We build electric motors on our own lines and want to add an AC servo motor for robot and machine-tool axes.
It drives the axis directly, without gearing, and runs from an amplifier that our customers already have.

1. Rating: 13.5 N m at 1950 rpm without pause, from three phases at 330 V and 5.9 A. For acceleration, 56 N m at 28 A. It cools itself in air of 40 °C, with class F insulation.
2. Motion: torque ripple at the rated point no more than 5 %; rotor inertia no more than 13 kg cm².
3. Mounting: IEC FF130 flange, 116 mm square, four 10 mm holes on a 130 mm circle. The M8 screws go in from the motor's side. Centring spigot 110 j6.
4. Shaft end: 28 k6, its tip 62 mm beyond the mounting face, for hubs 35 mm wide, with an 8 x 7 x 32 key and an M10 centre thread.
5. Shaft load: 650 N sideways, 31 mm from the mounting face, and 125 N along the shaft, for 20,000 hours.
6. Room: no more than 300 mm behind the mounting face. The body's sides stay within 68 mm of the axis, or 110 mm where the sockets are. No more than 14 kg.
7. Protection: IP65, against coolant splash.
8. Connections: M23 sockets, one for power and earth, one with twelve poles for feedback, their plugs leaving to the rear. The amplifier reads a two-pole resolver (7 V, 10 kHz) and a silicon temperature sensor in the winding. It also handles stopping, so no brake is needed.
9. Later versions: keep a space 20 mm deep and 50 mm across free behind the feedback unit, for a longer one.
10. Volume and cost: 6,000 a year, at a middle price. Our press frees only one piece a stroke. At 110 mm diameter our lathes hold no closer than a band of 0.023 mm.

The designer's answer:

## What the rating asks for

13.5 N m at 1950 rpm is 2.8 kW, and 13.5 / 5.9 calls for 2.3 N m per ampere. The load cases are:

- **Peak torque, 56 N m.** It passes from the magnets to the shaft and key, and from the teeth to the flange.
- **Side load, 650 N at 31 mm.** The bearing centres lie 17.5 and 194 mm behind the mounting face, so the front one carries 650 × 225 / 176.5 = 829 N and the rear one 179 N.
- **Heat.** With no fan, copper loss decides the rating.

## Filling the square with iron and copper

| Choice | Taken | Alternative | Why it loses |
|---|---|---|---|
| Body | The lamination stack is the outside, 114 mm across flats | Stack in a 5 mm aluminium sleeve | It fits (62 mm from the axis, about 0.7 kg more), but adds a joint in the heat's path and a long bore to machine |
| Winding | Twelve teeth with one coil each | Coils spanning a pole | Each end crosses about 32 mm at mid-slot, against 12 to 18 mm here, so the turns are longer, lose more and need longer heads |
| Stator sheet | Star of teeth inside a separate yoke | One-piece sheet, bobbins fitted from the bore | A bobbin's outer flange is 19 mm wide; the tooth pitch at the bore is only 16.4 mm |
| Locating bearing | Rear | Front | The shaft's growth, some 0.09 mm over 190 mm at 40 K, would shift the resolver's halves |

Eight poles go with the twelve teeth, which makes 130 Hz at rated speed. The active stack is 115 mm long. The rotor is 61.2 mm across its bandage in a 62.5 mm bore, so the running gap is 0.65 mm. Rated torque then needs a shear of 13.5 / (2 × 0.338 litres) = 20 kPa at the rotor's surface.

Each coil has 46 turns of 1.0 mm wire, and four coils in series make a phase. With about 285 mm a turn, a phase has 1.15 ohm cold and 1.74 ohm at 150 °C. The loss is 3 × 5.9² × 1.74 = 182 W. Epoxy fills the space from coils to yoke, to carry this heat out.

## Smooth torque from a stepped rotor

Magnets 4.2 mm thick and 39° wide sit on a core in two halves, 3.75° apart. That step cancels ripple that repeats every 7.5° and leaves 71 % of the part that repeats every 15°. One sheet serves both halves: its pattern of poles is turned 1.875° from the key tab, and the rear half is stacked the other side up.

Eight holes in the core save 1.2 kg cm². Core with the shaft inside it 5.1, magnets 4.4 and the rest about 2 add up to 11.5 kg cm².

## Carrying torque and side load

- **Key:** 56 N m at 14 mm radius is 4,000 N. On 3 × 24 mm of hub flank that is 56 MPa; a steel hub allows about 100.
- **Shaft:** at the key, counted as a 24 mm round, torsion is 21 MPa and bending 13 MPa. Combined, that is 39 MPa; tripled for the keyway's end in the relief groove, 117 MPa, against C45's fatigue strength of about 250.
- **Core:** glued on a 34 mm seat 115 mm long, the joint sees 0.27 MPa, where a hot retaining compound holds some 10.
- **Stator to flange:** four M5 tie screws at about 5.5 kN each clamp the stack between the shields. At 0.15 friction they hold 3.3 kN; 56 N m at about 55 mm needs 1.0 kN. The screws reach 14.5 mm into the front shield's aluminium.
- **Bearings:** a 6206 in front (about 19.5 kN rating) gives (19,500 / 829)³ million turns, over 100,000 h at 1950 rpm. The rear 6204 carries the shaft's 125 N and the wave washer's 120 N as well, and still passes 90,000 h.

## Keeping coolant out of a body made of sheets

The stack is welded, painted outside and potted inside. O-rings of 1.5 mm cord in 1.15 mm grooves close both end joints, outside the tie screws. A two-lip seal runs on a hardened sleeve. The housing's gasket is squeezed from 1 to 0.75 mm, where metal meets metal, which also carries the earth. Foam cord seals the cover, and the sockets' screw holes are blind.

## Pieces, materials and processes

The volume pays for dies and moulds. The press limit means separate dies for yoke, end, star and rotor sheets, with no nesting.

| Pieces | Material | Process | What it asks of the shape |
|---|---|---|---|
| Shields, housing, cover | aluminium A380 | Die casting; all but the cover then machined | Draft, even walls, 0.5 mm stock on machined faces |
| Laminations | electrical steel M400-50A | Stamping, 0.5 mm | Stacks built to height by sheet count |
| Bobbins | PPS-GF40 | Injection moulding | Winding room open to two slides |
| Coils | copper | Wound on the bobbins | Four nested layers, crossing at the front |
| Phase separators | PET | Die cutting | Flat strips |
| Wiring board | FR4 | Etched, routed | Ring behind the coils |
| Shaft | steel C45 | Turned, milled, ground | Wheel reliefs at ground shoulders |
| Balancing rings | aluminium 7075-T6 | Turning | Metal to drill away |
| Clamp plate | structural steel S355 | Stamped, drilled, tapped | Plain ring |
| Tie screws | bolt steel 23MnB4 | Cold heading, rolled thread | M5 x 150 |
| Resolver guard | PA6-GF30 | Injection moulding | Windows instead of slides |
| Housing gasket | rubber FKM | Die cutting | Flat, one stroke |

Bearings, seals, magnets, resolver, sensor, plugs and sockets are bought.

## Leads in the rear housing

The board joins the coils into three phases in star. Three 1.5 mm² leads run from its plug to the power socket. Six resolver leads and two sensor leads go to the feedback socket. The earth lead has a loop, so that its lug reaches the housing's rim to take its screw. A guard keeps leads off the turning nut.

## Assembly and service

1. Push the wound bobbins on the star, add the separators, shrink the yoke on at 130 °C, fit board and sensor, and pot.
2. Build and balance the rotor; press it into the rear shield's bearing and fit the circlip.
3. Set the stator on the front shield, then lower the rotor in on a guide against the magnets' pull. Tighten the tie screws and press in the lip seal.
4. Fit the resolver, turn its stator to zero and clamp it. Snap on the guard.
5. Fit the wired housing and the earth lug, mate three plugs, and close the cover.

Four cover screws open the way to plugs and resolver. The potted stator can't be rewound; that is the price of its heat path.

## Check against the brief

| Target | Verdict |
|---|---|
| 13.5 N m at 5.9 A, 40 °C air | To be tested. Estimate 14 N m, with the winding near 150 °C, almost at its class limit; iron loss must be added to the 182 W and set against the body's cooling before release |
| 1950 rpm on 330 V | To be tested. Estimated cold voltage is 160 × 1.95 = 312 V, which leaves little headroom: resistance adds 1.15 × 5.9 × √3 = 12 V, and inductance, still to be worked out, adds more. Beyond 330 V, the coils need fewer turns, but the estimated 14 N m at 5.9 A can spare only one of the 46 |
| 56 N m at 28 A | To be tested. Estimate 58 N m hot; about 1 % of the magnet, at its corners, may then lose strength. This stays open; if torque suffers, the magnets need a grade of higher coercivity |
| Ripple 5 % | To be tested. Estimate 4 %; cogging depends closely on magnet width |
| Inertia 13 kg cm² | Met, 11.5 |
| Flange, screw access | Met; the screws go in at the front shield's hollowed corners, and a 6 mm key passes the rear castings with about 0.7 mm to spare |
| Spigot 110 j6 | Met, by gauging. The lathe's band of 0.023 mm is 0.001 mm wider than j6, so every spigot is gauged and the few outside 109.991 to 110.013 mm are scrapped, which costs a gauging step and some front shields |
| Shaft end | Met for 35 mm hubs; the last 18 mm is eased to 27.7 mm, which leaves a 38.5 mm seat |
| 650 N and 125 N, 20,000 h | Fatigue life met; grease life to be tested, with the rear bearing at an estimated 115 °C; if the maker's data give under 20,000 h, the grease must change |
| 300 mm length | Met, 272 mm |
| 68 and 110 mm from the axis | Met, 61.5 and 100 mm |
| 14 kg | Met, 12.6 kg |
| IP65 | To be tested |
| Sockets, resolver, sensor | Met: two M23, twelve poles for feedback, plugs to the rear; two-pole resolver, 7 V, 10 kHz; KTY83 in the winding |
| Space behind the feedback unit | Met, 23 mm deep and 60 mm across |
| 6,000 a year, middle price | Processes suit the volume; not costed, which must be done before dies are ordered |

design.py (build123d, millimetres) builds the pieces and their assembly, and ends with product, the parts list, where each made piece names the folder of its shop programs. Its other words: bodies: what moves as one, the first standing still; joins: how the copies of a body hold; joints: a tree, each at 0 in the pose drawn; flexible: thin and springy; cables: drawn only; order: each copy with the way it comes from, and how far; show: about six seconds of the product at work; stands: false if it is held, hung or bolted down; mounted: what a wall, door or bench holds; carries: the load of its use; yearly: how many are made in a year; spec: the ratings, loads, sizes and flows of such a product; drives: what moves each axis; tools: tool points with their payload; tolerances: datums, sizes and fits that matter, by piece. Part 1 of 3:

FILE: design.py
"""AC servo motor in a 116 mm frame: 330 V, 5.9 A, 13.5 N m at 1950 rpm; eight poles, resolver, no brake.

The castings, laminations, windings and shaft have the motor's axis as their z, pointing to the shaft's tip; their -x is the
side of the connection box, and +y is up. Screws and other small parts are built on their own axes.
"""
import functools
import math

from build123d import *


# ---- Lengths along the motor
FRONT_L = 49
STACK_L = 121
REAR_L = 20
HOUSING_L = 60
COVER_T = 4.5
GASKET_T = 1  # within 0.15
GASKET_GAP = 0.75  # the housing's gasket, squeezed by a quarter
GASKET_W = 3  # a narrow band, with room to spread
GASKET_EYE_D = 8.5
STACK_Z = -FRONT_L - STACK_L / 2
REAR_Z = -FRONT_L - STACK_L
HOUSING_Z = REAR_Z - REAR_L - GASKET_GAP
COVER_Z = HOUSING_Z - HOUSING_L

# ---- Die castings in general
STOCK = 0.5  # left on faces that are machined
CORE_DRAFT = 1.5
PIN_DRAFT = 2
LEAD_IN = 0.5
CLEAR = {3: 3.4, 4: 4.5, 5: 5.5}
CORED = {4: 2.9, 5: 3.8}  # cast leads for the tap drills
LEAD_DEPTH = 9
CAP_HEAD = {3: (5.5, 2.5), 4: (7, 3), 5: (8.5, 4)}  # ISO 4762: head, key
PITCH = {3: 0.5, 4: 0.7, 5: 0.8, 10: 1.5, 16: 1.5}  # coarse, but for the M16

# ---- Flange: IEC 60072 FF130
FLANGE = 116
FLANGE_T = 8
FLANGE_CORNER = 2
FLANGE_ROOT_R = 1
BOLT_PCD = 130
BOLT_HOLE = 10
SPIGOT_D = 110
SPIGOT_FIT = (-0.009, 0.013)  # j6; the lathe's band is 0.001 wider, so every spigot is gauged
SPIGOT_H = 3.5
SPIGOT_WALL = 3
SEAL_BOSS_H = 2  # 1.5 behind the shaft's shoulder, so that a hub drawn up to that runs free
RECESS_DEPTH = 2  # between spigot and seal boss

# ---- Outline of the stack and the front shield
FLAT = 57
CHANNEL_R = 9  # key room behind each flange bolt
RIDGE_R = 10
RIDGE_TURN = 10  # degrees by which a ridge's centre lies round from its channel's side
GROOVE_FIRST = 20
GROOVE_PITCH = 5
GROOVE_COUNT = 3
GROOVE_W = 2.8
GROOVE_DEPTH = 0.5
GROOVE_RUN_OUT = 2  # the grooves rise to the flat before the flange
FRONT_GROW = 0.55  # draft of the front shield, from the stack to the flange

# ---- Outline of the rear shield, housing and cover
LOBE_X = 31
LOBE_Y = 48.5
LOBE_R = 9
HOLLOW_R = 9
VALLEY_R = 10
VALLEY_TURN = 25
BOX_TOP = 61  # the socket platform opposite is its mirror image
BOX_W = 75
BOX_R = 2
BOX_EDGE_R = 1.2
REAR_GROW = (-0.15, 0.25)  # draft of the rear shield: front, rear
HOUSING_GROW = (-0.15, 0.5, 0.1)  # draft of the housing: front, parting line, rear
HOUSING_PARTING = 40
PRONG_L = 5  # two prongs of the housing flank the rear shield's tongue and clock it
TONGUE_W = 58
PRONG_X = 58
PRONG_R = 2.5
PRONG_PLAY = 0.1
NOTCH_DEPTH = PRONG_L - GASKET_GAP + 2 * PRONG_PLAY
BOSS_D = 66
BOSS_H = 17
BOSS_DRAFT = 5
BOSS_EDGE_R = 3
COVER_EDGE_R = 1.2

# ---- Joints of the body
TIE_PCD = 118
TIE_ANGLE = 31.5
TIE_L = 150
TIE_SINK = 5.5
TIE_SINK_D = 9
TIE_THREAD = 16.5
TIE_ROLLED = 22
DOWEL_D = 5
DOWEL_L = 8
DOWEL_DEPTH = 5.5
DOWEL_PLAY = 0.1
PILOT_D = 105  # centres each shield in the stack
PILOT_H = 2.8
PILOT_PLAY = 0.06
ROOM_D = 101.2  # the front shield's room for the coil ends
BOARD_ROOM = (101.5, 14.5)  # bored in the rear shield, round the potted board: diameter, depth
CORD = 1.5  # O-ring section
CORD_GROOVE_W = 2
CORD_GROOVE_DEPTH = 1.15
RING_INSET = 2  # both O-rings follow the stack's outline, the rear one only at the sides, outside of the tie screws
RING_BEND = 4.2
HOUSING_BORE = 104
HOUSING_PLAY = 0.1
COLLAR_H = 4  # the rear shield's pilot for the housing
COLLAR_BORE = 99
LEDGE_DEPTH = COLLAR_H - GASKET_GAP  # the housing is screwed down on the collar's end, bare metal on bare metal
LEDGE_D = 99.5
HOUSING_THREAD = 8.5
COVER_SCREW_X = 56.8
COVER_SCREW_Y = 33.3
COVER_THREAD = 9
COUNTERSINK_D = 6.9  # ISO 10642 M3
SPONGE = 2  # the cover's sealing cord, which runs inside of its screws
SPONGE_GROOVE = (1.9, 1.35)  # width, depth: it squeezes the cord by a third
SPONGE_BEND = 2

# ---- Inside of the castings
WEB_T = 4
CAST_R = 1.5
NOSE_D = 62
FRONT_HUB_D = 70
FRONT_HUB_END = 27
FRONT_THROAT_D = 44
RIB_COUNT = 8
RIB_T = 3.6
RIB_H = 16
BAY = (8, 52.3, 32.6)  # cores each ridge out from inside: its start, its reach toward the flat and toward the channel
BAY_BOSS = 5  # metal round the axis of a tie screw
POCKET_D = 7.4  # cores each ridge out from the flange
POCKET_PCD = 119.5
POCKET_DEPTH = 28
REAR_WEB = 18  # from the rear shield's stack face
REAR_SEAT = 17
REAR_PAD_D = 68
REAR_HUB_D = 58.6
REAR_HUB_END = 38
REAR_THROAT_D = 42
REAR_SHOULDER = 3.2
SCREW_BOSS_D = 7.6
WINDOW_R = 42  # the phase header and the sensor's leads pass through it
WINDOW_W = 14
WINDOW_ANGLE = 175
WINDOW_SPAN = 52
EARTH_R = 41
EARTH_ANGLE = 275
EARTH_THREAD = 7
SLOT_R = 56.1  # cores the rear shield's platforms out
SLOT_L = 52
SLOT_FLARE = (8, 5)  # its ends widen along the collar: from where, by how much
SLOT_W = 4.4
SLOT_DEPTH = 15
LOBE_SLOTS = ((45, 10), (65.5, 2))  # and its lobes: middle, span
FLOOR_T = 6
ROOM_GROW = (-3.9, -2.6)  # the housing's inside: at its floor, at its rim
SOCKET_RIB = (52.4, 7.4, 49)  # two of them and two columns take the sockets' screws blind: crest from the axis, width, end
COLUMN = 4  # metal inside of each cover screw
LIP_PLAY = 0.3  # the cover's lip follows the housing's wall
LIP_T = 2
LIP_H = 3
BOSS_WALL = 3

# ---- Sockets, M23 x 1 with a square flange, and their leads: on the far side
SOCKET_SEAT = 60.5
SOCKET_AT = 31  # behind the housing's front face
SOCKET_PITCH = 38  # finger room between the plugs' coupling nuts
SOCKET_SEAT_L = 39
SOCKET_FLANGE = 35
SOCKET_FLANGE_T = 3.5
SOCKET_HOLES = 28.3  # the screws stand clear of the body and of the nose
SOCKET_BORE = 18
SOCKET_INSERT = 13
SOCKET_BODY_D = 25
SOCKET_AXIS = 26
SOCKET_REACH = 43
SOCKET_COLLAR = (18, 5, 26)  # on the nose: from, length, diameter
SOCKET_THREAD_D = 23
SOCKET_RING_D = 24  # the O-ring's middle; it lies in a groove of the flange, which stands on bare metal
SOCKET_TAPPED = (5.3, 6.1)  # blind: thread, flat-bottomed drill
BUSH = (15, 8, 20, 1)  # lines the leads' way through the wall: bore, length, flange, its thickness
BUSH_PLAY = 0.1
SOCKET_TAIL = 7  # where the contacts take their wires
POWER_PINS = (5, 5, 2)  # circle's radius, pins on it, their diameter; a sixth in the middle
SIGNAL_PINS = (5.5, 11, 1)  # a twelfth in the middle
POWER_LEAD_D = 2.2  # 1.5 mm2 in ETFE
SIGNAL_LEAD_D = 1  # 0.25 mm2 in ETFE
SENSOR_LEAD_D = 1.2  # 0.14 mm2 in two layers of PTFE
LEAD_BEND = 3.5  # diameters
LEAD_TURN_IN = 42
LUG_L = 14
LUG_TUBE = 4.2
LUG_T = 1.6
LOCK_WASHER = (4.3, 9, 0.5)  # DIN 137 M4, pressed flat

# ---- Stator: twelve wound teeth on a star, in a yoke
SHEET = 0.5  # with its coating. Every stack is built to height under load, within 0.25, by adding or leaving out sheets: the counts are nominal
END_SHEETS = 6  # at each end, with a wider bore for the shield's pilot
SHEETS = round(STACK_L / SHEET) - 2 * END_SHEETS
ACTIVE_L = SHEETS * SHEET
TEETH = 12
TOOTH_ANGLE = 360 / TEETH
FIRST_TOOTH = TOOTH_ANGLE / 2
BORE_D = 62.5
BRIDGE_T = 0.6  # joins the shoes, and saturates
SHOE_R = 32.45
SHOE_W = 10.5
SHOE_TIP_W = 11  # narrow shoes leave long bridges, which saturate evenly and keep the torque smooth
TOOTH_W = 9
TOOTH_TIP = 50.5
TOOTH_PRESS = 0.03  # on the radius: the yoke is shrunk on the bare tips, and so earths every sheet of the star
YOKE_R = 49.35  # to the flats inside, 0.2 clear of the bobbins
GLUE = 0.03
BOBBIN_T = 0.9
BOBBIN_DRAFT = 0.55
BOBBIN_PLAY = (0.24, 0.6)  # on the tooth: across, along
BOBBIN_HALF = 5.5  # the core's half width and end radius
BOBBIN_STRAIGHT = ACTIVE_L + 2 * BOBBIN_T
BOBBIN_INNER_W = 17
BOBBIN_OUTER_W = 19
BOBBIN_END = 70  # the wiring board lies on it, 2.1 over the coils
BOBBIN_TAB_W = 15.6
CLAW = (1.1, 1, 2.1, 1.03)  # a pair on the tab grips each end of the wire: height, wall, length, slot
PEG = (3, 3.4, 1)  # enters the board's rim before the wires reach their holes: width, length, lead-in
PEG_PLAY = 0.1
WIRE_D = 1
WIRE_OVER_ENAMEL = 1.09  # IEC 60317-13, grade 2
WIRE_PITCH = 1.1
LAYER_PITCH = WIRE_PITCH * math.sin(math.radians(60))  # each layer lies in the furrows of the one below
LAYERS = ((11.5, 12), (0, 12), (11.5, 11), (2, 10))  # first place in pitches, turns; 46 with the turn that the two ends share
END_PLACE = 12.5  # both ends lie against the outer flange
# The wires cross at the front only, where the head grows. They are drawn as half circles, which need more room than real crossings
RISES = (0, 0.6, 1.4, 2, 2.8, 3.7, 4, 4.3)  # each layer, the turn that climbs from it, and the last turn
WINDING_FROM = SHOE_R + BOBBIN_T
WINDING_TO = WINDING_FROM + 14.9
SEPARATOR = (17, 126, 0.25)  # in each slot, between two phases: width, length, thickness
SEPARATOR_AT = (32.2, 1.5)  # its inner edge, and its middle, toward the longer coil heads
BOARD_OD = 99.4
BOARD_ID = 67
BOARD_T = 1.6
LEAD_END = BOBBIN_END + BOARD_T + 0.8
LEAD_HOLE = 1.4
RESIN_D = 100.7  # the potted ends, at the stack
RESIN_FRONT = 73.5
RESIN_DRAFT = (1.5, 0.5)  # of the potting tool's front and rear cap
RESIN_COVER = (1.8, 1)  # over the solder joints, and under the clamp plate
PLUG_R = 41
PLUG_ANGLE = 180
# Poles, pitch and pin; the header's length, width and height; the plug's height above that; the sides that have a latch
PHASE_PLUG = (3, 10, 2, 29, 10, 24, 22, (90, 270))
SENSOR_PLUG = (2, 3, 0.64, 8, 6, 12, 9, (0,))
RESOLVER_PLUG = (6, 2, 0.5, 14, 6, 12, 10, (0,))
LATCH = (3, 0.8, 0.5, 2.5)  # width, thickness, barb, its place below the header's mouth
PIN_TAIL = 2.4  # clipped after soldering, so that 1.3 mm of resin lies between a pin and a coil
SENSOR_ANGLE = 150  # between two coil ends, where the board has no copper
SENSOR_D = 3.2
SENSOR_L = 12.5
SENSOR_TIP = 62

# ---- Rotor: eight rows of magnets on a laminated core in two halves
POLES = 8
SKEW = 3.75  # between the halves: a quarter of the torque ripple's period
CORE_D = 52
CORE_SEAT_D = 34
CORE_HOLE_D = 6.8
CORE_HOLE_R = 21.5
CORE_RIB = (2.5, 0.8)  # between the magnets: width, height
CORE_KEY_W = 5
CORE_KEY_DEPTH = 2.5
MAGNET_T = 4.2
MAGNET_ARC = 39  # the width at which magnets of parallel field cog least
MAGNETS_IN_ROW = 4
MAGNET_L = ACTIVE_L / MAGNETS_IN_ROW
BANDAGE_T = 0.4  # leaves a running gap of 0.65
RING_T = 5
RING_D = CORE_D + 2 * MAGNET_T
RING_PRESS = 0.09  # pressed on cold, over its own width only; 0.035 of it is left at 155 C
CORE_FRONT = STACK_Z + ACTIVE_L / 2
CORE_REAR = STACK_Z - ACTIVE_L / 2

# ---- Bearings, seal and resolver
FRONT_BEARING = (30, 62, 16)  # 6206, floats
REAR_BEARING = (20, 47, 14)  # 6204, locates
SLEEVE = (30, 35, 13)
SLEEVE_LEAD_IN = 1  # the seal's lips go over it on a fitting cone
SEAL = (35, 52, 7)
SEAL_DEPTH = 7.3
WAVE = (52.3, 61.6, 0.7, 2.8)  # bore, outside, sheet, working height
SEAT_PLAY = 0.02  # H6 housings
FRONT_SEAT_BAND = 0.019  # the width of H6
SEAT_PRESS = 0.01  # k5, the rear journal
REAR_JOURNAL_FIT = (0.002, 0.011)  # k5
SLEEVE_PRESS = 0.012  # the middle of m5, the front journal, whose fit alone holds the sleeve
FRONT_JOURNAL_FIT = (0.008, 0.017)  # m5
FRONT_BEARING_Z = SPIGOT_H - SLEEVE[2] - FRONT_BEARING[2]
WAVE_Z = FRONT_BEARING_Z + FRONT_BEARING[2]
REAR_BEARING_Z = REAR_Z - REAR_SEAT - REAR_BEARING[2]
CLAMP_OD = 70
CLAMP_ID = 41
CLAMP_T = 4
CLAMP_R = 30.5
CLAMP_DOWEL_PLAY = 0.2
CLAMP_NIP = 0.2  # the outer ring stands proud of its seat, even at its least width
RESOLVER_D = 52.4  # size 21
RESOLVER_BODY_D = 48
RESOLVER_L = 26
RESOLVER_RIM = 4  # stands 0.2 proud of the hub, so that the washers bear on it
RESOLVER_ROTOR_D = 32
RESOLVER_GAP = 0.3
RESOLVER_BORE = 17
RESOLVER_GROOVE = (20, 2, 0.8)  # from its front, width, depth
RESOLVER_FOOT = (8, 6)  # carries its header, and clocks the guard: width, length
RESOLVER_PLUG_R = 30
RESOLVER_SCREW_R = 29.4
RESOLVER_THREAD = 9
RESOLVER_Z = REAR_BEARING_Z - REAR_SHOULDER
GUARD_T = 1.5
GUARD_FROM = 18  # behind the resolver's front
GUARD_L = 24
GUARD_TIP_D = 36
GUARD_BEAD = 0.6
GUARD_FINGER = (9, 16, 2)  # three of them: width, length, slot on each side
GUARD_WINDOW = 4  # in each finger, behind its bead
GUARD_SHUT_OFF = 3  # the lean of skirt and windows, where the mould's halves shut on each other
EAR_R = 33  # the guard's ear holds the sensor's header
EAR_ANGLE = 135
EAR_RIM = 3
EAR_SLIT = 1.5  # lets the sensor's leads in
EAR_AT = 3.5  # above the foot of that header
SNAP_PLAY = 0.1

# ---- Shaft: end 28 k6 with key DIN 6885 A 8 x 7 x 32 and centre thread DIN 332 M10
SHAFT_D = 28
SHAFT_FIT = (0.002, 0.015)  # k6
HUB_PRESS = 0.008  # the middle of k6
SHAFT_TIP = 62
SHAFT_STEP = 44
SHAFT_NOSE_D = 27.7
KEY = (32, 8, 7)
KEY_END = 36
KEY_DEPTH = 4
CENTRE_THREAD = (10, 22, 13)  # size, depth, countersink
SHAFT_COLLAR_D = 38
RING_SEAT_D = 35  # the front balancing ring passes freely over the core's seat
SHAFT_NECK_D = 26
SHAFT_THREAD = 16
NUT_H = 8
SHAFT_TAIL = -241
THREAD_RELIEF = (3, 13.7)  # width, diameter
RELIEF_W = 2  # for the grinding wheel
RELIEF_DEPTH = 0.3
RESOLVER_KEY = (10, 3, 3)  # DIN 6885 A
RESOLVER_KEY_DEPTH = 1.8
CLIP_GROOVE = (19, 1.3)  # DIN 471 20 x 1.2
TAIL_CENTRE = (2.5, 5.3, 6)  # DIN 332 A: pilot, countersink, depth


# ---------------------------------------------------------------- helpers
def polar(radius, angle):
    return radius * math.cos(math.radians(angle)), radius * math.sin(math.radians(angle))


def lean(depth, angle):
    return depth * math.tan(math.radians(angle))


def four(x, y):
    return [(x, y), (-x, y), (-x, -y), (x, -y)]


def eight(x, y):
    return four(x, y) + four(y, x)


def level(z):
    return Plane.XY.offset(z)


def rounded_outline(plane, points):
    """A closed outline of (x, y) or (x, y, corner radius)."""
    with BuildSketch(plane) as outline:
        with BuildLine():
            Polyline(*[p[:2] for p in points], close=True)
        make_face()
        for x, y, radius in (p for p in points if len(p) > 2):
            fillet(outline.vertices().sort_by_distance((x, y, 0))[0], radius)
    return outline.sketch


def half_section(points):
    """(radius, z), to be revolved."""
    return rounded_outline(Plane.XZ, points)


def tube_section(bore, outside, z0, z1, edge=0):
    a, b = bore / 2, outside / 2
    if not edge:
        return half_section([(a, z0), (b, z0), (b, z1), (a, z1)])
    return half_section([(a, z0 + edge), (a + edge, z0), (b - edge, z0), (b, z0 + edge), (b, z1 - edge), (b - edge, z1), (a + edge, z1), (a, z1 - edge)])


def discs(spots, d, z):
    with BuildSketch(level(z)) as sketch:
        with Locations(*spots):
            Circle(d / 2)
    return sketch.sketch


def drill_depth(size, thread):
    """Full diameter of a blind tap drill: 2.5 pitches beyond the thread."""
    return thread + 2.5 * PITCH[size]


def blind_hole(d, depth, drill=None, drill_to=None, mouth=0.3):
    """A hole from z = 0 down with a chamfered mouth, and the drill's further way and 140 degree point."""
    drill, drill_to = drill or d, drill_to or depth
    steps = [(d / 2, -depth), (drill / 2, -depth)] if drill != d else []
    with BuildPart() as hole:
        revolve(half_section([(0, 1), (d / 2 + mouth, 1), (d / 2 + mouth, 0), (d / 2, -mouth), *steps, (drill / 2, -drill_to), (0, -drill_to - lean(drill / 2, 20))]), Axis.Z)
    return hole.part


def tapped_hole(size, thread):
    return blind_hole(size, thread, size - PITCH[size], drill_depth(size, thread))


def dowel_hole():
    return blind_hole(DOWEL_D - 0.02, DOWEL_DEPTH + 0.3, DOWEL_D - 0.2, DOWEL_DEPTH + 1)


def facing(spots, z, way):
    """Places on the face at z, whose outside is toward +z (1) or -z (-1)."""
    return [Location((x, y, z), (0 if way > 0 else 180, 0, 0)) for x, y in spots]


BOLT_SPOTS = four(*polar(BOLT_PCD / 2, 45))
TIE_SPOTS = four(*polar(TIE_PCD / 2, TIE_ANGLE))
SPARE_SPOTS = four(*polar(TIE_PCD / 2, 90 - TIE_ANGLE))
DOWEL_SPOT = SPARE_SPOTS[0]
HOUSING_SPOTS = four(LOBE_X, LOBE_Y)
COVER_SPOTS = four(COVER_SCREW_X, COVER_SCREW_Y)
CLAMP_SPOTS = [polar(CLAMP_R, 120 * k) for k in range(3)]
RESOLVER_SPOTS = [polar(RESOLVER_SCREW_R, 60 + 120 * k) for k in range(3)]
CLAMP_DOWEL_SPOTS = RESOLVER_SPOTS[::2]  # in two of these bosses, from the other side
EARTH_SPOT = polar(EARTH_R, EARTH_ANGLE)
SOCKET_YS = (-SOCKET_PITCH / 2, SOCKET_PITCH / 2)  # power, feedback
SOCKET_SPOTS = four(SOCKET_HOLES / 2, SOCKET_HOLES / 2)
TOOTH_ANGLES = [FIRST_TOOTH + TOOTH_ANGLE * k for k in range(TEETH)]
SLOT_ANGLES = [TOOTH_ANGLE * k for k in range(TEETH)]
POLE_ANGLES = [(k + 0.5) * 360 / POLES for k in range(POLES)]
GROOVE_YS = sorted(way * (GROOVE_FIRST + GROOVE_PITCH * k) for way in (-1, 1) for k in range(GROOVE_COUNT))


# ---------------------------------------------------------------- outlines
def groove_section(flat, y):
    mouth, floor = GROOVE_W / 2, GROOVE_W / 2 - GROOVE_DEPTH
    return [(flat, y - mouth), (flat - GROOVE_DEPTH, y - floor), (flat - GROOVE_DEPTH, y + floor), (flat, y + mouth)]


def stack_outline(grow=0, z=0, grooves=(), sunk=0):
    """Four flats, each between two round ridges, and a channel at each corner."""
    bolt, flat = Vector(*BOLT_SPOTS[0]), FLAT + grow - sunk
    outward = Vector(*polar(1, RIDGE_TURN - 90))
    ridge, ridge_r = bolt + outward * (CHANNEL_R + RIDGE_R), RIDGE_R + grow
    crease = ridge.Y + math.sqrt(ridge_r**2 - (flat - ridge.X) ** 2)
    turn = bolt + outward * (CHANNEL_R - grow)
    with BuildLine() as quarter:
        Polyline((flat, -crease), *[point for y in grooves for point in groove_section(flat, y)], (flat, crease))
        RadiusArc((flat, crease), turn, -ridge_r)
        RadiusArc(turn, (turn.Y, turn.X), CHANNEL_R - grow)
        RadiusArc((turn.Y, turn.X), (crease, flat), -ridge_r)
    with BuildSketch(level(z)) as outline:
        make_face([edge.rotate(Axis.Z, 90 * k) for k in range(4) for edge in quarter.edges()])
    return outline.sketch


def front_ring_path(grow=0, z=0):
    """The line of the front O-ring, inside the outline and outside the tie screws."""
    with BuildSketch(level(z)) as path:
        add(stack_outline(grow - RING_INSET, sunk=GROOVE_DEPTH))
        fillet([end for flat in path.edges().filter_by(GeomType.LINE) for end in flat.vertices()], RING_BEND + grow)
    return path.sketch


def rear_ring_path(grow=0, z=0):
    """The same line round the tie screws; above and below, where the rear shield is narrower, an arc from channel to channel."""
    radius = BOLT_PCD / 2 - CHANNEL_R - RING_INSET + grow
    with BuildSketch() as side:
        add(front_ring_path(grow))
        Polygon((0, 0), (FLANGE, -FLANGE), (FLANGE, FLANGE), align=None, mode=Mode.INTERSECT)
    half = [*side.edges().sort_by_distance((0, 0, 0))[2:], Edge.make_circle(radius, start_angle=45, end_angle=135)]
    with BuildSketch(level(z)) as path:
        make_face([edge.rotate(Axis.Z, angle) for angle in (0, 180) for edge in half])
    return path.sketch


def rear_outline(grow=0, z=0):
    """A low crown between two lobes above and below; the connection box at -x and the socket platform at +x."""
    lobe, lobe_r, top = Vector(LOBE_X, LOBE_Y), LOBE_R + grow, LOBE_Y + LOBE_R
    inward = Vector(*polar(1, 90 + VALLEY_TURN))
    valley = lobe + inward * (LOBE_R + VALLEY_R)
    crown = Vector(0, ((top + VALLEY_R) ** 2 - valley.length**2) / (2 * (top + VALLEY_R - valley.Y)))
    crown_end = valley + (crown - valley).normalized() * (VALLEY_R - grow)
    reach = (LOBE_X + LOBE_Y) / 2 + math.sqrt(((LOBE_R + HOLLOW_R) ** 2 - (LOBE_Y - LOBE_X) ** 2 / 2) / 2)
    turn = lobe + (Vector(reach, reach) - lobe).normalized() * lobe_r
    side, height, corner = BOX_W / 2 + grow, BOX_TOP + grow, max(BOX_R + grow, 1)
    foot = (LOBE_Y + math.sqrt(lobe_r**2 - (side - LOBE_X) ** 2), side)
    with BuildLine() as half:
        RadiusArc((height, side - corner), (height - corner, side), -corner)
        Line((height - corner, side), foot)
        RadiusArc(foot, (turn.Y, turn.X), -lobe_r)
        RadiusArc((turn.Y, turn.X), turn, HOLLOW_R - grow)
        RadiusArc(turn, lobe + inward * lobe_r, -lobe_r)
        RadiusArc(lobe + inward * lobe_r, crown_end, VALLEY_R - grow)
        mirror(about=Plane.XZ)
        Line((height, corner - side), (height, side - corner))
        ThreePointArc(crown_end, (0, top + grow), (-crown_end.X, crown_end.Y))
    with BuildSketch(level(z)) as outline:
        make_face([edge.rotate(Axis.Z, angle) for angle in (0, 180) for edge in half.edges()])
    return outline.sketch


def housing_room(grow, z):
    """The housing's inside, with a column for a cover screw in each corner."""
    spread = ROOM_GROW[1] - grow
    with BuildSketch(level(z)) as room:
        add(rear_outline(grow))
        with Locations(*four(COVER_SCREW_X + 3 * COLUMN, COVER_SCREW_Y + 3 * COLUMN)):
            RectangleRounded(8 * COLUMN + 2 * spread, 8 * COLUMN + 2 * spread, COLUMN + spread, mode=Mode.SUBTRACT)
    return room.sketch


def sponge_path(grow=0, z=0):
    """The line of the cover's cord, on the housing's rim and inside of the screws."""
    with BuildSketch(level(z)) as path:
        add(housing_room(ROOM_GROW[1] - LIP_PLAY + SPONGE_GROOVE[0] / 2, 0))
        edges = path.wire().order_edges()
        corners = [edge @ 0 for before, edge in zip(edges[-1:] + edges, edges) if (before % 1).get_angle(edge % 0) > 1]
        fillet([path.vertices().sort_by_distance(corner)[0] for corner in corners], SPONGE_BEND)
        if grow:
            offset(amount=grow)
    return path.sketch


def prong_corners(play, z):
    """The two corners of the box in which the housing's prongs lie."""
    size = 2 * (BOX_W - TONGUE_W)
    with BuildSketch(level(z)) as corners:
        with Locations(*[(-PRONG_X - size / 2, way * (TONGUE_W + size) / 2) for way in (1, -1)]):
            RectangleRounded(size + 2 * play, size + 2 * play, PRONG_R + play)
    return corners.sketch


# ---------------------------------------------------------------- front shield
SEAL_FLOOR = SEAL_BOSS_H - SEAL_DEPTH
WAVE_SEAT = WAVE_Z + WAVE[3]
FRONT_SEAT_R = (FRONT_BEARING[1] + SEAT_PLAY) / 2
FRONT_THROAT_Z = SEAL_FLOOR + STOCK
OVER = FLANGE  # beyond every outline


def pilot_contour(face, way):
    """The pilot that enters the stack, from its tip out to the joint face."""
    r, tip = PILOT_D / 2, face + way * PILOT_H
    return [(r - LEAD_IN, tip), (r, tip - way * LEAD_IN), (r, face)]


FRONT_BORE = [(FRONT_SEAT_R + 1.5, -FRONT_HUB_END - STOCK), (FRONT_SEAT_R, -FRONT_HUB_END + 1), (FRONT_SEAT_R, WAVE_SEAT),
              (FRONT_THROAT_D / 2, WAVE_SEAT), (FRONT_THROAT_D / 2, SEAL_FLOOR + 1)]
SEAL_BORE = [(SEAL[1] / 2 + 0.35, SEAL_BOSS_H), (SEAL[1] / 2, SEAL_BOSS_H - 1), (SEAL[1] / 2, SEAL_FLOOR)]
SPIGOT = [(SPIGOT_D / 2 - LEAD_IN, SPIGOT_H), (SPIGOT_D / 2, SPIGOT_H - LEAD_IN), (SPIGOT_D / 2, 0)]


def pilot_as_cast(face, way):
    """With its stock, and a round root."""
    r, joint = PILOT_D / 2 + STOCK, face + way * STOCK
    return half_section([(0, face), (r + 1.5, face), (r + 1.5, joint), (r + 0.2, joint, 0.8), (r, joint + way * PILOT_H), (0, joint + way * PILOT_H)])


def bay_outline(shrink, z):
    start, to_flat, to_channel = BAY[0] + shrink, BAY[1] - shrink, BAY[2] - shrink
    boss_x, boss_y = (v - BAY_BOSS - shrink for v in TIE_SPOTS[0])
    corner, inside = 2.3 - shrink, ROOM_D / 2 - BAY_BOSS
    return rounded_outline(level(z), [(inside, start), (to_flat, start, corner), (to_flat, boss_y, corner), (boss_x, boss_y, 4 + shrink), (boss_x, to_channel, corner), (BAY[2] + 1, to_channel)])


def front_groove(joint):
    """It follows the draft of the flat, and rises out of it before the flange."""
    end = -FLANGE_T - FLANGE_ROOT_R
    flat = lambda z: FLAT + FRONT_GROW * (z - joint) / (-FLANGE_T - joint)
    sections = []
    for z, lift in ((joint, 0), (end - GROOVE_RUN_OUT, 0), (end, GROOVE_DEPTH + 0.1)):
        left, *floor, right = groove_section(flat(z) + lift, 0)
        sections.append(rounded_outline(level(z), [(left[0] + 0.5, left[1] - 0.5), *floor, (right[0] + 0.5, right[1] + 0.5)]))
    with BuildPart() as groove:
        loft(sections, ruled=True)
    return groove.part


@functools.cache
def front_shield_casting():
    """Parted at the mounting face. Eight bays thin the wall to the outline, and leave eight arcs of the pilot."""
    joint, tip, nose, web = -FRONT_L - STOCK, -FRONT_L - PILOT_H - STOCK, SPIGOT_H + STOCK, -RECESS_DEPTH - WEB_T
    room, hub, seat, boss = ROOM_D / 2, FRONT_HUB_D / 2, FRONT_BEARING[1] / 2 - STOCK, SEAL_BOSS_H + STOCK
    spigot, seal, throat = SPIGOT_D / 2 - SPIGOT_WALL, SEAL[1] / 2 - STOCK, FRONT_THROAT_D / 2 - STOCK
    groove = front_groove(joint)
    with BuildPart() as bays:
        loft([bay_outline(0, tip), bay_outline(lean(web - tip, CORE_DRAFT), web)], ruled=True)
        fillet(bays.edges().group_by(Axis.Z)[-1], 0.8)
        mirror(about=Plane.XZ)
    with BuildPart() as shield:
        extrude(discs([(0, 0)], 2 * OVER, STOCK), amount=-FLANGE_T - STOCK)
        loft([stack_outline(FRONT_GROW, -FLANGE_T), stack_outline(0, joint)], ruled=True)
        fillet(shield.faces().filter_by(Plane.XY).sort_by(Axis.Z)[1].inner_wires()[0].edges(), FLANGE_ROOT_R)
        with BuildPart(mode=Mode.SUBTRACT):  # the flange's outline, in which that blend runs out
            extrude(discs([(0, 0)], 2 * OVER + 2, STOCK), amount=-FLANGE_T - FLANGE_ROOT_R - STOCK)
            with BuildSketch(level(STOCK)) as plate:
                Rectangle(FLANGE, FLANGE)
                chamfer(plate.vertices(), FLANGE_CORNER)
            extrude(amount=-FLANGE_T - FLANGE_ROOT_R - STOCK, taper=CORE_DRAFT, mode=Mode.SUBTRACT)
        with PolarLocations(0, 4), Locations(*[(0, y) for y in GROOVE_YS]):
            add(groove, mode=Mode.SUBTRACT)
        extrude(discs([(0, 0)], SPIGOT_D + 2 * STOCK + 0.4, STOCK), amount=SPIGOT_H, taper=3)
        revolve(pilot_as_cast(-FRONT_L, -1), Axis.Z)
        # the room for the coil ends, round the bearing hub, and the stepped bore
        revolve(half_section([(0, tip), (room, tip), (room - lean(web - tip, CORE_DRAFT), web, CAST_R),
                              (hub + lean(FRONT_HUB_END + web, PIN_DRAFT), web, CAST_R), (hub, -FRONT_HUB_END, 1), (seat + 0.2, -FRONT_HUB_END),
                              (seat - 0.55, WAVE_SEAT - STOCK, 1), (throat + 0.3, WAVE_SEAT - STOCK), (throat, FRONT_THROAT_Z),
                              (seal - 0.3, FRONT_THROAT_Z, 1), (seal + 0.2, boss), (0, boss)]), Axis.Z, mode=Mode.SUBTRACT)
        with PolarLocations(0, 4):
            add(bays.part, mode=Mode.SUBTRACT)
        revolve(half_section([(0, nose), (0, boss), (NOSE_D / 2, boss), (NOSE_D / 2 + 0.5, -RECESS_DEPTH, 1), (spigot - 0.5, -RECESS_DEPTH, 1), (spigot, nose)]), Axis.Z, mode=Mode.SUBTRACT)
        with BuildSketch(level(web + 1)):
            with PolarLocations((hub + room) / 2 - 0.5, RIB_COUNT):
                Rectangle(room - hub + 4, RIB_T)
        extrude(amount=-RIB_H - 1, taper=PIN_DRAFT)
        extrude(discs(eight(*polar(POCKET_PCD / 2, TIE_ANGLE)), POCKET_D, STOCK), amount=-POCKET_DEPTH, taper=CORE_DRAFT, mode=Mode.SUBTRACT)
        extrude(discs(BOLT_SPOTS, BOLT_HOLE - STOCK, -FLANGE_T), amount=FLANGE_T + STOCK, taper=3, mode=Mode.SUBTRACT)
        extrude(discs(TIE_SPOTS + SPARE_SPOTS, CORED[5], joint), amount=TIE_THREAD, taper=PIN_DRAFT, mode=Mode.SUBTRACT)
    return shield.part


def make_front_shield():
    """z = 0 is the mounting face."""
    tip = -FRONT_L - PILOT_H
    with BuildPart() as shield:
        add(front_shield_casting())
        revolve(half_section([(0, SEAL_FLOOR), *SEAL_BORE[::-1], (NOSE_D / 2 + 1, SEAL_BOSS_H), (NOSE_D / 2 + 1, SPIGOT_H), *SPIGOT,
                              (OVER, 0), (OVER, SPIGOT_H + 2), (0, SPIGOT_H + 2)]), Axis.Z, mode=Mode.SUBTRACT)
        revolve(half_section([(0, tip), *pilot_contour(-FRONT_L, -1), (OVER, -FRONT_L), (OVER, tip - 2), (0, tip - 2)]), Axis.Z, mode=Mode.SUBTRACT)
        revolve(half_section([(0, FRONT_BORE[0][1]), *FRONT_BORE, (0, FRONT_BORE[-1][1])]), Axis.Z, mode=Mode.SUBTRACT)
        with BuildSketch(level(-FRONT_L)):
            add(front_ring_path(CORD_GROOVE_W / 2))
            add(front_ring_path(-CORD_GROOVE_W / 2), mode=Mode.SUBTRACT)
        extrude(amount=CORD_GROOVE_DEPTH, dir=(0, 0, 1), mode=Mode.SUBTRACT)
        extrude(discs(BOLT_SPOTS, BOLT_HOLE, 0), amount=-FLANGE_T, mode=Mode.SUBTRACT)
        with Locations(*facing(TIE_SPOTS, -FRONT_L, -1)):
            add(tapped_hole(5, TIE_THREAD), mode=Mode.SUBTRACT)
        with Locations(*facing([DOWEL_SPOT], -FRONT_L, -1)):
            add(dowel_hole(), mode=Mode.SUBTRACT)
    return shield.part


# ---------------------------------------------------------------- rear shield
REAR_SEAT_R = (REAR_BEARING[1] + SEAT_PLAY) / 2
REAR_PAD = -REAR_SEAT - CLAMP_NIP
REAR_FLOOR = -REAR_SEAT - REAR_BEARING[2]
RESOLVER_FLOOR = REAR_FLOOR - REAR_SHOULDER
COLLAR_R = (HOUSING_BORE - HOUSING_PLAY) / 2
COLLAR_END = -REAR_L - COLLAR_H
REAR_BORE = [(REAR_SEAT_R + LEAD_IN, REAR_PAD), (REAR_SEAT_R, REAR_PAD - LEAD_IN), (REAR_SEAT_R, REAR_FLOOR),
             (REAR_THROAT_D / 2, REAR_FLOOR), (REAR_THROAT_D / 2, RESOLVER_FLOOR - 1)]
BOARD_BORE = [(BOARD_ROOM[0] / 2 + 0.3, PILOT_H), (BOARD_ROOM[0] / 2, PILOT_H - 0.3), (BOARD_ROOM[0] / 2, -BOARD_ROOM[1])]
RESOLVER_SEAT_R = (RESOLVER_D + SEAT_PLAY) / 2
RESOLVER_SEAT = [(RESOLVER_SEAT_R + 0.3, -REAR_HUB_END), (RESOLVER_SEAT_R, -REAR_HUB_END + 0.3), (RESOLVER_SEAT_R, RESOLVER_FLOOR)]
COLLAR = [(COLLAR_R - LEAD_IN, COLLAR_END), (COLLAR_R, COLLAR_END + LEAD_IN), (COLLAR_R, -REAR_L)]


def arc_slot(radius, middle, span, width, z):
    with BuildSketch(level(z)) as slot:
        SlotArc(Edge.make_circle(radius, start_angle=middle - span / 2, end_angle=middle + span / 2), width)
    return slot.sketch


def platform_slot(way, shrink, z):
    inner, outer, end = SLOT_R - SLOT_W / 2 + shrink, SLOT_R + SLOT_W / 2 - shrink, SLOT_L / 2 - shrink
    half = [(inner, SLOT_FLARE[0], 10), (inner - SLOT_FLARE[1] + shrink / 2, end - 2, 2 - shrink), (outer, end, 2 - shrink)]
    return rounded_outline(level(z), [(way * x, way * y, r) for x, y, r in half + [(x, -y, r) for x, y, r in half[::-1]]])


def window_outline(grow, z):
    return arc_slot(WINDOW_R, WINDOW_ANGLE, WINDOW_SPAN, WINDOW_W + 2 * grow, z)


@functools.cache
def rear_shield_casting():
    """Parted at the face that carries the housing."""
    parting, tip, end, back = -REAR_L - STOCK, PILOT_H + STOCK, -REAR_HUB_END - STOCK, -REAR_WEB - WEB_T
    room, pad, hub, collar = BOARD_ROOM[0] / 2 - STOCK, REAR_PAD_D / 2, REAR_HUB_D / 2, COLLAR_BORE / 2
    seat, throat, resolver = REAR_BEARING[1] / 2 - STOCK, REAR_THROAT_D / 2 - STOCK, RESOLVER_D / 2 - STOCK
    with BuildPart() as shield:
        loft([rear_outline(REAR_GROW[0], STOCK), rear_outline(REAR_GROW[1], parting)], ruled=True)
        fillet(shield.edges().group_by(Axis.Z)[-1], BOX_EDGE_R)
        revolve(pilot_as_cast(0, 1), Axis.Z)
        extrude(discs([(0, 0)], 2 * (COLLAR_R + STOCK + 0.2), parting), amount=-COLLAR_H, taper=3)
        revolve(half_section([(0, back), (collar - 0.4, back, 1), (collar, COLLAR_END - STOCK), (0, COLLAR_END - STOCK)]), Axis.Z, mode=Mode.SUBTRACT)
        revolve(half_section([(0, back), (hub + 0.6 + CAST_R, back), (hub + 0.6, back - CAST_R), (hub, end), (0, end)]), Axis.Z)
        extrude(discs(CLAMP_SPOTS + RESOLVER_SPOTS, SCREW_BOSS_D + 2 * lean(back - end, PIN_DRAFT), back), amount=end - back, taper=PIN_DRAFT)
        extrude(discs([EARTH_SPOT], SCREW_BOSS_D + 1, back), amount=COLLAR_END - STOCK - back, taper=3)
        # the room for the wiring board, and the stepped bore
        revolve(half_section([(0, tip), (room, tip), (room - lean(tip + REAR_WEB, PIN_DRAFT), -REAR_WEB, 1), (pad + 0.4, -REAR_WEB), (pad, STOCK - REAR_SEAT),
                              (seat + 0.1, STOCK - REAR_SEAT), (seat - 0.5, REAR_FLOOR + STOCK, 1), (throat + 0.3, REAR_FLOOR + STOCK), (throat, RESOLVER_FLOOR - STOCK),
                              (resolver - 0.3, RESOLVER_FLOOR - STOCK, 1), (resolver + 0.1, end), (0, end)]), Axis.Z, mode=Mode.SUBTRACT)
        loft([window_outline(-0.3, -REAR_WEB), window_outline(0.1, back - 1.5)], ruled=True, mode=Mode.SUBTRACT)
        for way in (1, -1):
            loft([platform_slot(way, lean(depth, 2.5), parting + depth) for depth in (0, SLOT_DEPTH)], ruled=True, mode=Mode.SUBTRACT)
        for angle, span in LOBE_SLOTS:
            for middle in (angle, 180 - angle, 180 + angle, -angle):
                loft([arc_slot(SLOT_R, middle, span, SLOT_W - 2 * lean(depth, 2.5), parting + depth) for depth in (0, SLOT_DEPTH)], ruled=True, mode=Mode.SUBTRACT)
        extrude(discs(TIE_SPOTS, TIE_SINK_D - 1, parting), amount=TIE_SINK, taper=4, mode=Mode.SUBTRACT)
        extrude(discs(TIE_SPOTS, CLEAR[5] - STOCK, parting), amount=REAR_L + 2 * STOCK, taper=2.5, mode=Mode.SUBTRACT)
        extrude(discs(HOUSING_SPOTS, CORED[4], parting), amount=HOUSING_THREAD, taper=3, mode=Mode.SUBTRACT)
        extrude(discs(SPARE_SPOTS, CORED[5], STOCK), amount=-DOWEL_DEPTH - 2, taper=3, mode=Mode.SUBTRACT)
        extrude(discs(CLAMP_SPOTS, CLEAR[4] - STOCK, end), amount=LEAD_DEPTH, taper=3, mode=Mode.SUBTRACT)
        extrude(discs(CLAMP_SPOTS + RESOLVER_SPOTS, CLEAR[4] - STOCK, STOCK - REAR_SEAT), amount=-LEAD_DEPTH, taper=3, mode=Mode.SUBTRACT)
    return shield.part


def make_rear_shield():
    """z = 0 is the face that lies on the stack."""
    with BuildPart() as shield:
        add(rear_shield_casting())
        revolve(half_section([(0, PILOT_H), *pilot_contour(0, 1), (OVER, 0), (OVER, PILOT_H + 2), (0, PILOT_H + 2)]), Axis.Z, mode=Mode.SUBTRACT)
        revolve(half_section([(0, 0), (CLAMP_OD / 2 + 1, 0), (CLAMP_OD / 2 + 1, REAR_PAD), *REAR_BORE, (0, REAR_BORE[-1][1])]), Axis.Z, mode=Mode.SUBTRACT)
        revolve(half_section([(0, RESOLVER_FLOOR), *RESOLVER_SEAT[::-1], (WINDOW_R - WINDOW_W / 2 + 0.5, -REAR_HUB_END), (WINDOW_R - WINDOW_W / 2 + 0.5, COLLAR_END), *COLLAR,
                              (OVER, -REAR_L), (OVER, -REAR_HUB_END - 2), (0, -REAR_HUB_END - 2)]), Axis.Z, mode=Mode.SUBTRACT)
        revolve(half_section([(0, PILOT_H), *BOARD_BORE, (0, BOARD_BORE[-1][1])]), Axis.Z, mode=Mode.SUBTRACT)
        with BuildSketch():
            add(rear_ring_path(CORD_GROOVE_W / 2))
            add(rear_ring_path(-CORD_GROOVE_W / 2), mode=Mode.SUBTRACT)
        extrude(amount=CORD_GROOVE_DEPTH, dir=(0, 0, -1), mode=Mode.SUBTRACT)
        extrude(prong_corners(PRONG_PLAY, -REAR_L), amount=NOTCH_DEPTH, mode=Mode.SUBTRACT)
        with Locations(*facing(TIE_SPOTS, -REAR_L, -1)):
            CounterBoreHole(CLEAR[5] / 2, TIE_SINK_D / 2, TIE_SINK, REAR_L)
        extrude(discs(CLAMP_SPOTS, CLEAR[4], -REAR_HUB_END), amount=REAR_HUB_END, mode=Mode.SUBTRACT)
        with Locations(*facing(HOUSING_SPOTS, -REAR_L, -1)):
            add(tapped_hole(4, HOUSING_THREAD), mode=Mode.SUBTRACT)
        with Locations(*facing(RESOLVER_SPOTS, -REAR_HUB_END, -1)):
            add(tapped_hole(3, RESOLVER_THREAD), mode=Mode.SUBTRACT)
        with Locations(*facing([EARTH_SPOT], COLLAR_END, -1)):
            add(blind_hole(4, EARTH_THREAD + 1), mode=Mode.SUBTRACT)
        with Locations(*facing([DOWEL_SPOT], 0, 1), *facing(CLAMP_DOWEL_SPOTS, REAR_PAD, 1)):
            add(dowel_hole(), mode=Mode.SUBTRACT)
    return shield.part


# ---------------------------------------------------------------- rear housing and end cover
def socket_plane(y, height=0):
    """A socket's seat on the housing; its x points to the rear."""
    return Plane((SOCKET_SEAT + height, y, -SOCKET_AT), x_dir=(0, 0, -1), z_dir=(1, 0, 0))


@functools.cache
def rear_housing_casting():
    """Parted across the socket seat; one long core forms the inside from the rear."""
    rim, bore = -HOUSING_L - STOCK, HOUSING_BORE / 2 - STOCK
    front, widest, rear = HOUSING_GROW
    with BuildPart() as housing:
        loft([rear_outline(front - 0.1, PRONG_L + STOCK), rear_outline(widest, -HOUSING_PARTING), rear_outline(rear, rim)], ruled=True)
        with BuildPart(mode=Mode.SUBTRACT):
            extrude(discs([(0, 0)], 2 * OVER, STOCK), amount=PRONG_L + 1)
            extrude(prong_corners(STOCK + 0.2, STOCK), amount=PRONG_L + 1, taper=3, mode=Mode.SUBTRACT)
        with BuildPart(mode=Mode.SUBTRACT) as core:
            loft([housing_room(ROOM_GROW[0], -FLOOR_T), housing_room(ROOM_GROW[1], rim)], ruled=True)
            fillet(core.edges().group_by(Axis.Z)[-1], 0.8)
        crest, width, end = SOCKET_RIB
        with BuildSketch(level(1 - FLOOR_T)):
            with Locations(*[(crest, way * (SOCKET_PITCH - SOCKET_HOLES) / 2) for way in (1, -1)]):
                RectangleRounded(SOCKET_SEAT - crest, width, width / 3, align=(Align.MIN, Align.CENTER))
        extrude(amount=FLOOR_T - 1 - end, taper=1)
        revolve(half_section([(0, STOCK), (bore + 0.15, STOCK), (bore - 0.15, STOCK - LEDGE_DEPTH, 0.5), (LEDGE_D / 2 + 0.15, STOCK - LEDGE_DEPTH),
                              (LEDGE_D / 2, -FLOOR_T), (0, -FLOOR_T)]), Axis.Z, mode=Mode.SUBTRACT)
        extrude(discs(HOUSING_SPOTS, CLEAR[4] - STOCK, STOCK), amount=-FLOOR_T - STOCK, taper=4, mode=Mode.SUBTRACT)
    return housing.part


def make_rear_housing():
    """z = 0 is the face that lies on its gasket."""
    bore = HOUSING_BORE / 2
    with BuildPart() as housing:
        add(rear_housing_casting())
        with BuildPart(mode=Mode.SUBTRACT):
            extrude(discs([(0, 0)], 2 * OVER, 0), amount=PRONG_L + 2)
            extrude(prong_corners(0, 0), amount=PRONG_L, mode=Mode.SUBTRACT)
        split(bisect_by=level(-HOUSING_L))
        revolve(half_section([(0, 0), (bore + LEAD_IN, 0), (bore, -LEAD_IN), (bore, -LEDGE_DEPTH), (0, -LEDGE_DEPTH)]), Axis.Z, mode=Mode.SUBTRACT)
        extrude(discs(HOUSING_SPOTS, CLEAR[4], 0), amount=-FLOOR_T, mode=Mode.SUBTRACT)
        with Locations(*facing(COVER_SPOTS, -HOUSING_L, -1)):
            add(tapped_hole(3, COVER_THREAD), mode=Mode.SUBTRACT)
        with BuildSketch(socket_plane(0)):
            Rectangle(SOCKET_SEAT_L, BOX_W + 4)
        extrude(amount=2, mode=Mode.SUBTRACT)
        for y in SOCKET_YS:
            for spots, d, depth in (([(0, 0)], SOCKET_BORE, BUSH[1] + 1), ([(0, 0)], BUSH[2] + 2 * BUSH_PLAY, BUSH[3]),
                                    (SOCKET_SPOTS, 3, SOCKET_TAPPED[0]), (SOCKET_SPOTS, 3 - PITCH[3], SOCKET_TAPPED[1])):
                with BuildSketch(socket_plane(y)):
                    with Locations(*spots):
                        Circle(d / 2)
                extrude(amount=-depth, mode=Mode.SUBTRACT)
    return housing.part

def make_end_cover():
    """z = 0 is the face that lies on the housing; used as cast. The cord's groove runs round the foot of the lip."""
    boss, crown = BOSS_D / 2, -COVER_T - BOSS_H
    half, floor, lip = SPONGE_GROOVE[0] / 2, -SPONGE_GROOVE[1], ROOM_GROW[1] - LIP_PLAY - LIP_T
    foot = boss + lean(BOSS_H, BOSS_DRAFT)
    with BuildPart() as cover:
        loft([rear_outline(HOUSING_GROW[2], 0), rear_outline(HOUSING_GROW[2] - 0.2, -COVER_T)], ruled=True)
        fillet(cover.edges().group_by(Axis.Z)[0], COVER_EDGE_R)
        revolve(half_section([(0, -1), (foot + 4, -1), (foot + 4, -COVER_T), (foot, -COVER_T, 2), (boss, crown, BOSS_EDGE_R), (0, crown)]), Axis.Z)
        loft([sponge_path(half - 0.1, floor), sponge_path(half, 0)], ruled=True, mode=Mode.SUBTRACT)
        loft([sponge_path(0.1 - half, floor), sponge_path(-0.3 - half, LIP_H)], ruled=True)
        loft([housing_room(lip - 0.2, 0), housing_room(lip, LIP_H)], ruled=True, mode=Mode.SUBTRACT)
        revolve(half_section([(0, 1), (foot + 4, 1), (foot + 4, 0), (foot - BOSS_WALL + 0.3, 0, 3), (boss - BOSS_WALL + 0.3, crown + BOSS_WALL, CAST_R), (0, crown + BOSS_WALL)]), Axis.Z, mode=Mode.SUBTRACT)
        extrude(discs(COVER_SPOTS, COUNTERSINK_D, -COVER_T), amount=(COUNTERSINK_D - CLEAR[3]) / 2, taper=45, mode=Mode.SUBTRACT)
        # the cored holes have their clearance size at the narrow end
        extrude(discs(COVER_SPOTS, CLEAR[3] + 2 * lean(COVER_T, 3), -COVER_T), amount=COVER_T, taper=3, mode=Mode.SUBTRACT)
    return cover.part


def make_housing_gasket():
    """A band outside of the tie screws and of the housing's screws; six spokes centre it on the collar."""
    with BuildPart() as gasket:
        with BuildSketch():
            add(rear_outline(HOUSING_GROW[0]))
            add(prong_corners(2 * PRONG_PLAY, 0), mode=Mode.SUBTRACT)
            with BuildSketch(mode=Mode.SUBTRACT):
                add(rear_outline(HOUSING_GROW[0] - GASKET_W))
                add(prong_corners(2 * PRONG_PLAY + GASKET_W, 0), mode=Mode.SUBTRACT)
                for way in (-1, 0, 1):
                    Rectangle(2 * OVER, GASKET_W, rotation=way * math.degrees(math.atan2(LOBE_Y, LOBE_X)), mode=Mode.SUBTRACT)
                with Locations(*HOUSING_SPOTS):
                    Circle(GASKET_EYE_D / 2, mode=Mode.SUBTRACT)
            Circle(HOUSING_BORE / 2 + 0.1, mode=Mode.SUBTRACT)
            with Locations(*HOUSING_SPOTS):
                Circle(CLEAR[4] / 2, mode=Mode.SUBTRACT)
        extrude(amount=GASKET_T)
    return gasket.part


def make_clamp_plate():
    """Two dowels in the rear shield hold it over its screws."""
    with BuildPart() as plate:
        with BuildSketch():
            Circle(CLAMP_OD / 2)
            Circle(CLAMP_ID / 2, mode=Mode.SUBTRACT)
            with Locations(*CLAMP_SPOTS):
                Circle(4 / 2, mode=Mode.SUBTRACT)
            with Locations(*CLAMP_DOWEL_SPOTS):
                Circle((DOWEL_D + CLAMP_DOWEL_PLAY) / 2, mode=Mode.SUBTRACT)
        extrude(amount=CLAMP_T)
    return plate.part


GUARD_SKIRT = RESOLVER_BODY_D / 2 + 0.1
GUARD_STOP = GUARD_FROM - RESOLVER_L
GUARD_NOTCH = (RESOLVER_FOOT[0] + 2 * SNAP_PLAY, RESOLVER_GROOVE[0] - GUARD_FROM + 2 * SNAP_PLAY)
GUARD_FINGERS = PolarLocations(0, 3, 60).locations
GUARD_OUTSIDE = [(GUARD_SKIRT + GUARD_T + lean(1 - GUARD_STOP, GUARD_SHUT_OFF), 0), (GUARD_SKIRT + GUARD_T, GUARD_STOP - 1, 2),
                 (GUARD_TIP_D / 2, -GUARD_L, 2.5), (0, -GUARD_L)]


def guard_window():
    """The mould reaches the back of a bead through it."""
    inner, top = GUARD_SKIRT - GUARD_BEAD - 0.25, GUARD_FROM - RESOLVER_GROOVE[0] - 1.4
    half, flare = GUARD_WINDOW / 2, lean(GUARD_L + top, GUARD_SHUT_OFF)
    with BuildPart() as window:
        revolve(half_section([(inner, top), (inner + 3.5, top - 2.8), (inner + 3.5, -GUARD_L), (inner - flare, -GUARD_L)]), Axis.Z)
        with BuildSketch(Plane.YZ):
            Polygon((half, top), (-half, top), (-half - flare, -GUARD_L), (half + flare, -GUARD_L), align=None)
        extrude(amount=2 * GUARD_SKIRT, dir=(1, 0, 0), mode=Mode.INTERSECT)
    return window.part


def make_resolver_guard():
    """z = 0 is the mouth; the beads of three fingers snap into the resolver's groove, and a notch takes the foot of its header."""
    skirt, stop, bead = GUARD_SKIRT, GUARD_STOP, GUARD_FROM - RESOLVER_GROOVE[0]
    width, length, slot = GUARD_FINGER
    with BuildPart() as finger:  # the window cuts the bead's back
        revolve(half_section([(skirt + 0.5, bead - 0.1), (skirt + 0.15, bead - 0.1), (skirt - GUARD_BEAD, bead - 1.4), (skirt - GUARD_BEAD, bead - 3),
                              (skirt + 0.5, bead - 3)]), Axis.Z)
        Box(2 * skirt, GUARD_WINDOW, 2 * length, align=(Align.MIN, Align.CENTER, Align.CENTER), mode=Mode.INTERSECT)
    with BuildPart() as sill:  # keeps the window's edge blunt where it cuts the cone
        revolve(half_section([(skirt - 0.5, stop - 2.5), (skirt - 2.7, stop - 2.5), (skirt - 2.8, stop - 6.5)]), Axis.Z)
        Box(2 * skirt, GUARD_WINDOW + slot, 2 * length, align=(Align.MIN, Align.CENTER, Align.CENTER), mode=Mode.INTERSECT)
    with BuildPart() as slots:
        with BuildSketch(Plane.YZ.offset(GUARD_TIP_D / 2)):
            with Locations(((width + slot) / 2, 0), (-(width + slot) / 2, 0)):
                Polygon((slot / 2 + 0.2, 0), (-slot / 2 - 0.2, 0), (-slot / 2, -length), (slot / 2, -length), align=None)
        extrude(amount=skirt, dir=(1, 0, 0))
    along, across = SENSOR_PLUG[3:5]
    window = guard_window()
    with BuildPart() as guard:
        revolve(half_section([(skirt + LEAD_IN, 0), *GUARD_OUTSIDE, (0, GUARD_T - GUARD_L), (GUARD_TIP_D / 2 - 1, GUARD_T - GUARD_L, 1),
                              (skirt - 0.9, stop - 2), (skirt - 0.8, stop), (skirt, stop), (skirt + 0.1, -LEAD_IN)]), Axis.Z)
        with Locations(*GUARD_FINGERS):
            add(finger.part)
            add(sill.part)
            add(slots.part, mode=Mode.SUBTRACT)
            add(window, mode=Mode.SUBTRACT)
        with BuildSketch():
            Rectangle(GUARD_NOTCH[0], 2 * skirt, align=(Align.CENTER, Align.MIN))
        extrude(amount=-GUARD_NOTCH[1], mode=Mode.SUBTRACT)
        with BuildSketch(Plane.XY.rotated((0, 0, EAR_ANGLE))):
            RectangleRounded(EAR_R + across / 2 + EAR_RIM, along + 2 * EAR_RIM, EAR_RIM, align=(Align.MIN, Align.CENTER))
            Circle(skirt + 1, mode=Mode.SUBTRACT)
            with Locations((EAR_R, 0)):
                Rectangle(across + 2 * SNAP_PLAY, along + 2 * SNAP_PLAY, mode=Mode.SUBTRACT)
                Rectangle(across + EAR_RIM, EAR_SLIT, align=(Align.MIN, Align.CENTER), mode=Mode.SUBTRACT)
        extrude(amount=-GUARD_T)
    return guard.part


# ---------------------------------------------------------------- stator
def yoke_sketch():
    with BuildSketch() as sheet:
        add(stack_outline(grooves=GROOVE_YS))
        with Locations(*TIE_SPOTS):
            Circle(CLEAR[5] / 2, mode=Mode.SUBTRACT)
    return sheet.sketch


def make_yoke_lamination():
    with BuildPart() as lamination:
        with BuildSketch():
            add(yoke_sketch())
            RegularPolygon(YOKE_R, TEETH, major_radius=False, mode=Mode.SUBTRACT)
            with PolarLocations(TOOTH_TIP - TOOTH_PRESS - 2, TEETH, FIRST_TOOTH):
                Rectangle(4, TOOTH_W + 2 * GLUE, mode=Mode.SUBTRACT)
        extrude(amount=SHEET)
    return lamination.part


def make_end_lamination():
    """It takes the dowel whichever way round it lies; the next yoke lamination shuts these holes."""
    with BuildPart() as lamination:
        with BuildSketch():
            add(yoke_sketch())
            with Locations(*SPARE_SPOTS):
                Circle((DOWEL_D + DOWEL_PLAY) / 2, mode=Mode.SUBTRACT)
            Circle((PILOT_D + PILOT_PLAY) / 2, mode=Mode.SUBTRACT)
        extrude(amount=SHEET)
    return lamination.part


def star_outline():
    bridge = BORE_D / 2 + BRIDGE_T
    shoe_tip = math.sqrt(bridge**2 - (SHOE_TIP_W / 2) ** 2)
    flank = [(shoe_tip, SHOE_TIP_W / 2), (SHOE_R, SHOE_W / 2), (SHOE_R, TOOTH_W / 2), (TOOTH_TIP, TOOTH_W / 2)]
    with BuildLine() as tooth:
        Polyline(*[(x, -y) for x, y in flank], *flank[::-1])
        RadiusArc(flank[0], Vector(shoe_tip, -SHOE_TIP_W / 2).rotate(Axis.Z, TOOTH_ANGLE), -bridge)
    with BuildSketch() as star:
        make_face([edge.rotate(Axis.Z, angle) for angle in TOOTH_ANGLES for edge in tooth.edges()])
    return star.sketch


def make_star_lamination():
    with BuildPart() as lamination:
        with BuildSketch():
            add(star_outline())
            Circle(BORE_D / 2, mode=Mode.SUBTRACT)
        extrude(amount=SHEET)
    return lamination.part


def coil_runs():
    """Where the wire runs along the tooth, in the order of winding: (radial, sideways), and its layer."""
    along = lambda place: WINDING_FROM + WIRE_PITCH * (place + 0.5) + 0.025
    out = lambda layer: BOBBIN_HALF + WIRE_PITCH / 2 + 0.01 + LAYER_PITCH * layer
    runs = [((along(END_PLACE), out(0)), 0)]
    for layer, (first, turns) in enumerate(LAYERS):
        for turn in range(turns):
            runs += [((along(first - (-1) ** layer * turn), side * out(layer)), layer) for side in (-1, 1)]
    return runs + [((along(END_PLACE), -out(0)), 0)]


COIL_RUNS, COIL_LAYERS = zip(*coil_runs())
# where each run starts and ends along the tooth: a half turn joins it to the next one there
COIL_STOPS = [-LEAD_END, *[-BOBBIN_STRAIGHT / 2 if k % 2 else BOBBIN_STRAIGHT / 2 + RISES[a + b if b >= a else -1]
                           for k, (a, b) in enumerate(zip(COIL_LAYERS, COIL_LAYERS[1:]))], -LEAD_END]
WIRE_ENDS = [COIL_RUNS[0], COIL_RUNS[-1]]


def coil_outline(width, x):
    """Round a tooth, x from the motor's axis; longer at the front, where the wires cross."""
    rise = RISES[-2]
    with BuildSketch(Plane.YZ.offset(x)) as outline:
        with Locations((0, rise / 2)):
            SlotCenterToCenter(BOBBIN_STRAIGHT + rise, width, rotation=90)
    return outline.sketch


def bobbin_tab(x):
    with BuildSketch(Plane.YZ.offset(x)) as tab:
        Rectangle(BOBBIN_TAB_W, BOBBIN_END, align=(Align.CENTER, Align.MAX))
    return tab.sketch


def bobbin_peg():
    width, length, point = PEG
    flank = [(width / 2, -BOBBIN_END), (width / 2, point - BOBBIN_END - length), (width / 2 - point, -BOBBIN_END - length)]
    return rounded_outline(Plane.YZ.offset(WINDING_TO), flank + [(-y, z) for y, z in flank[::-1]])
